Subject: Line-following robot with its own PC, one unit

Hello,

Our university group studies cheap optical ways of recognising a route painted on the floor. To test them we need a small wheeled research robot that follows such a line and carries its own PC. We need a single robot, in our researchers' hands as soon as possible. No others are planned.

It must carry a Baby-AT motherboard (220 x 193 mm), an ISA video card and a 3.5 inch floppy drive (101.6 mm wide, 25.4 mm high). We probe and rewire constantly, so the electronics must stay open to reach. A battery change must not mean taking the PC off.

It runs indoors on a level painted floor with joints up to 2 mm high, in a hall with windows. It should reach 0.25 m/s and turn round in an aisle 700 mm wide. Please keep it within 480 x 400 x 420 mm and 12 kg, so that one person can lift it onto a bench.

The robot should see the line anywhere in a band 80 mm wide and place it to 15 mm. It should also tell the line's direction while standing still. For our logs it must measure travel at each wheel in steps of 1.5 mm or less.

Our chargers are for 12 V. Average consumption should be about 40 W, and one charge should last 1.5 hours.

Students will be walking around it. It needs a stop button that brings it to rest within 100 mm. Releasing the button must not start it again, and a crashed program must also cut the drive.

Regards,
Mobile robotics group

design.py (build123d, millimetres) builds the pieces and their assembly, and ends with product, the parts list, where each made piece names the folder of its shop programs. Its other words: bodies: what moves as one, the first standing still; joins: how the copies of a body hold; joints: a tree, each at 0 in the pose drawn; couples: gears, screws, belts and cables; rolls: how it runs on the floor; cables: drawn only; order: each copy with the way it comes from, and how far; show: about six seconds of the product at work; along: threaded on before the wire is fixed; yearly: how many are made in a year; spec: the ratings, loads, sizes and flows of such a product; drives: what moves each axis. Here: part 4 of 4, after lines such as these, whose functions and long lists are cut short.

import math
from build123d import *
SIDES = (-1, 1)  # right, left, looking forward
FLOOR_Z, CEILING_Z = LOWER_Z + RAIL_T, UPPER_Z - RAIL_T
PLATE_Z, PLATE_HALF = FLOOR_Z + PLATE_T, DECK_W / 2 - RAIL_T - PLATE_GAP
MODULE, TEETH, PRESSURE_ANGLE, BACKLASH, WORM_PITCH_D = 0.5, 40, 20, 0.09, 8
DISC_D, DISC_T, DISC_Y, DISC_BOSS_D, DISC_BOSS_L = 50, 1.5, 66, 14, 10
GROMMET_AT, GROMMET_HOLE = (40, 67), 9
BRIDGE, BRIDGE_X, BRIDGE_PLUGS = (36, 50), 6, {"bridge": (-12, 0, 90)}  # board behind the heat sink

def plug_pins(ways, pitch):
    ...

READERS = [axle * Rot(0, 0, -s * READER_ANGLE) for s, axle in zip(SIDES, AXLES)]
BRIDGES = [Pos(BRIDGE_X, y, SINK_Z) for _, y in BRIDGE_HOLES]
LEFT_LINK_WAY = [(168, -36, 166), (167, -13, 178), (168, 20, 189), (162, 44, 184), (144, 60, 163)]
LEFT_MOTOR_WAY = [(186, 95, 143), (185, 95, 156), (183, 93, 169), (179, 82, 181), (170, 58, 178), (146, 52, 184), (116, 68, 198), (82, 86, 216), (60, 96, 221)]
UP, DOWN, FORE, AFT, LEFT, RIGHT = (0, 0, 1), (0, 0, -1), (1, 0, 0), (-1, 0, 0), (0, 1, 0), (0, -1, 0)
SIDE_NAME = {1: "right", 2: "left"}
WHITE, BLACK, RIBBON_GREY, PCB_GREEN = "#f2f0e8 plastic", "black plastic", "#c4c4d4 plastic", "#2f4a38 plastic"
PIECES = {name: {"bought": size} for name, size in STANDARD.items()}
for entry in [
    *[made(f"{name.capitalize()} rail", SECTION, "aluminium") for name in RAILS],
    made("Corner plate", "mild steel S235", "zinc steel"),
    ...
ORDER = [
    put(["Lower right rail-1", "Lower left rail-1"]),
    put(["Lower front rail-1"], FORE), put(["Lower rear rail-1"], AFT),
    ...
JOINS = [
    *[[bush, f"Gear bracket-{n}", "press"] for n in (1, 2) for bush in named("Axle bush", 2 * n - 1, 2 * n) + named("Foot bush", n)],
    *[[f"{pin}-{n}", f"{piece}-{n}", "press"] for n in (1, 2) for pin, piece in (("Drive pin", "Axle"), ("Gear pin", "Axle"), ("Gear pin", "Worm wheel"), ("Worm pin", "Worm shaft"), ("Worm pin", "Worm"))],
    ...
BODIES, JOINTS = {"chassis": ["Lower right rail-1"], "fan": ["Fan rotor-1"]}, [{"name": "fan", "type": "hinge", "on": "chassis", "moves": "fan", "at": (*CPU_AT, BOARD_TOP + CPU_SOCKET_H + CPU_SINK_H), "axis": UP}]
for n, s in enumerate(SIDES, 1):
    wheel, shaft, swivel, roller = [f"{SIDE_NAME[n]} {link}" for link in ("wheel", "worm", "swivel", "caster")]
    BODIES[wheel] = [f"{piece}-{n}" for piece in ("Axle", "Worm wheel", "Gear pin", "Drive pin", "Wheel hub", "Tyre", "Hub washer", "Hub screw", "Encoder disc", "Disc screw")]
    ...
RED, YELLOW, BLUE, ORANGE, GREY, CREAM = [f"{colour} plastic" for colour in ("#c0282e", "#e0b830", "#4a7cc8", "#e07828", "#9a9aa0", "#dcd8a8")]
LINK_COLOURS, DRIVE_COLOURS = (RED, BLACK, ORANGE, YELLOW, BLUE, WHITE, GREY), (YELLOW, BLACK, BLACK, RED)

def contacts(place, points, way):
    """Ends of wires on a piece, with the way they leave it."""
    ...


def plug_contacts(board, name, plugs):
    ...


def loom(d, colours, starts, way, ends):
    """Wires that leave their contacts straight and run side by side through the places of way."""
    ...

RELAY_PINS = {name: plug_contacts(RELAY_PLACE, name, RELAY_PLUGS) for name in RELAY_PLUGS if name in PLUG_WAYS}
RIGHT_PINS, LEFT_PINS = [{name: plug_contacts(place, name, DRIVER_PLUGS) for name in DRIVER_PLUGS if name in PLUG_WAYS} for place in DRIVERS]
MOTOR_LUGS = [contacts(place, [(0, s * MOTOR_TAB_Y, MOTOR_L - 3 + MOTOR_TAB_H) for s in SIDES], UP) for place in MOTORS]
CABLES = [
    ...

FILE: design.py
    *loom(1.6, LINK_COLOURS, RELAY_PINS["right"], [(160, -108, 158), (145, -119, 155)], RIGHT_PINS["link"]),
    *loom(1.6, LINK_COLOURS, RELAY_PINS["left"], LEFT_LINK_WAY, LEFT_PINS["link"]),
    *loom(2, (RED, BLACK), RIGHT_PINS["motor"], [(182, -96, 158), (168, -76, 168), (130, -72, 170), (96, -68, 186), (79, -74, 213), (63, -85, 223)], MOTOR_LUGS[0]),
    *loom(2, (RED, BLACK), LEFT_PINS["motor"], LEFT_MOTOR_WAY, MOTOR_LUGS[1]),
]
for s, board, reader, pins in zip(SIDES, BRIDGES, READERS, (RIGHT_PINS, LEFT_PINS)):
    eye, top, bridge_pins = (GROMMET_AT[0], s * GROMMET_AT[1]), pins["encoder"][1][0], plug_contacts(board, "bridge", BRIDGE_PLUGS)
    for d, colours, ways, z in ((2, (RED, BLACK, BLUE, WHITE), slice(4), 161), (1.2, [GREY] * 5, slice(4, None), 154)):  # between heat sink and motor
        starts, ends = bridge_pins[ways], pins["bridge"][ways]
        CABLES += loom(d, colours, starts, [(-4, starts[2][0].Y + s * 6, z + 22), (8, s * 58, z + 19), (33, s * 67, z + 2), (62, s * 71, z + 4), (76, ends[2][0].Y - s * 5, z - 2)], ends)
    CABLES += loom(1.2, (RED, YELLOW, WHITE, BLACK), contacts(reader, [(DISC_D / 2 + 7, pin.X, DISC_Y + 1) for pin in plug_pins(4, 2)], FORE),
                   [(37, s * 65, 76), (*eye, FLOOR_Z - 4), (*eye, PLATE_Z + 4), (52, s * 66, 120), (84, s * 70, 131), (120, s * 80, 144), (top.X - 12, top.Y + 12, 158)], pins["encoder"])

product = {
    "name": "Line-following research robot with onboard PC",
    "yearly": 1,
    "pieces": PIECES,
    "bodies": BODIES,
    "joins": JOINS,
    "joints": JOINTS,
    # The worm drives the wheel and cannot be driven back; the couple names them the other way round, as the drive is rated at the wheel
    "couples": [{"follows": f"{side} worm", "drive": f"{side} wheel", "ratio": -TEETH, "between": [f"Worm-{n}", f"Worm wheel-{n}"]} for n, side in SIDE_NAME.items()],
    # Rated: 22 mN m x 40 x 0.25, the efficiency with tired grease. Peak: 48 mN m at the drivers' current limit x 40 x 0.36.
    # 3200 / 40 rpm, 0.29 m/s, takes 7.8 V on the level, which a nearly flat battery still gives; the worm locks itself at rest
    "drives": [{"joint": f"{side} wheel", "by": [f"Motor-{n}", f"Motor rotor-{n}"], "rated": 0.22, "peak": 0.7, "speed": 480} for n, side in SIDE_NAME.items()],
    "rolls": {"along": FORE, "wheels": [[f"{side} {link}", f"{piece}-{n}"] for link, piece in (("wheel", "Tyre"), ("caster", "Caster wheels")) for n, side in SIDE_NAME.items()]},
    "cables": CABLES,
    "order": ORDER,
    "show": [
        {"move": {"roll": 450, "fan": 1800}, "seconds": 2.5},
        {"move": {"roll": 400, "right swivel": 180, "left swivel": -180, "fan": 2520}, "seconds": 1},
        {"move": {"roll": 0, "fan": 4320}, "seconds": 2.5},
    ],
    "spec": {
        "grams": 9600,
        "volts": 12, "watts": 40, "run_hours": 1.5, "size": [None, None, 367],
        "loads": [{"joint": f"{side} wheel", "newton_metres": 1.6} for side in SIDE_NAME.values()],  # a skid, if a worm that has run dry locks at speed
    },
}
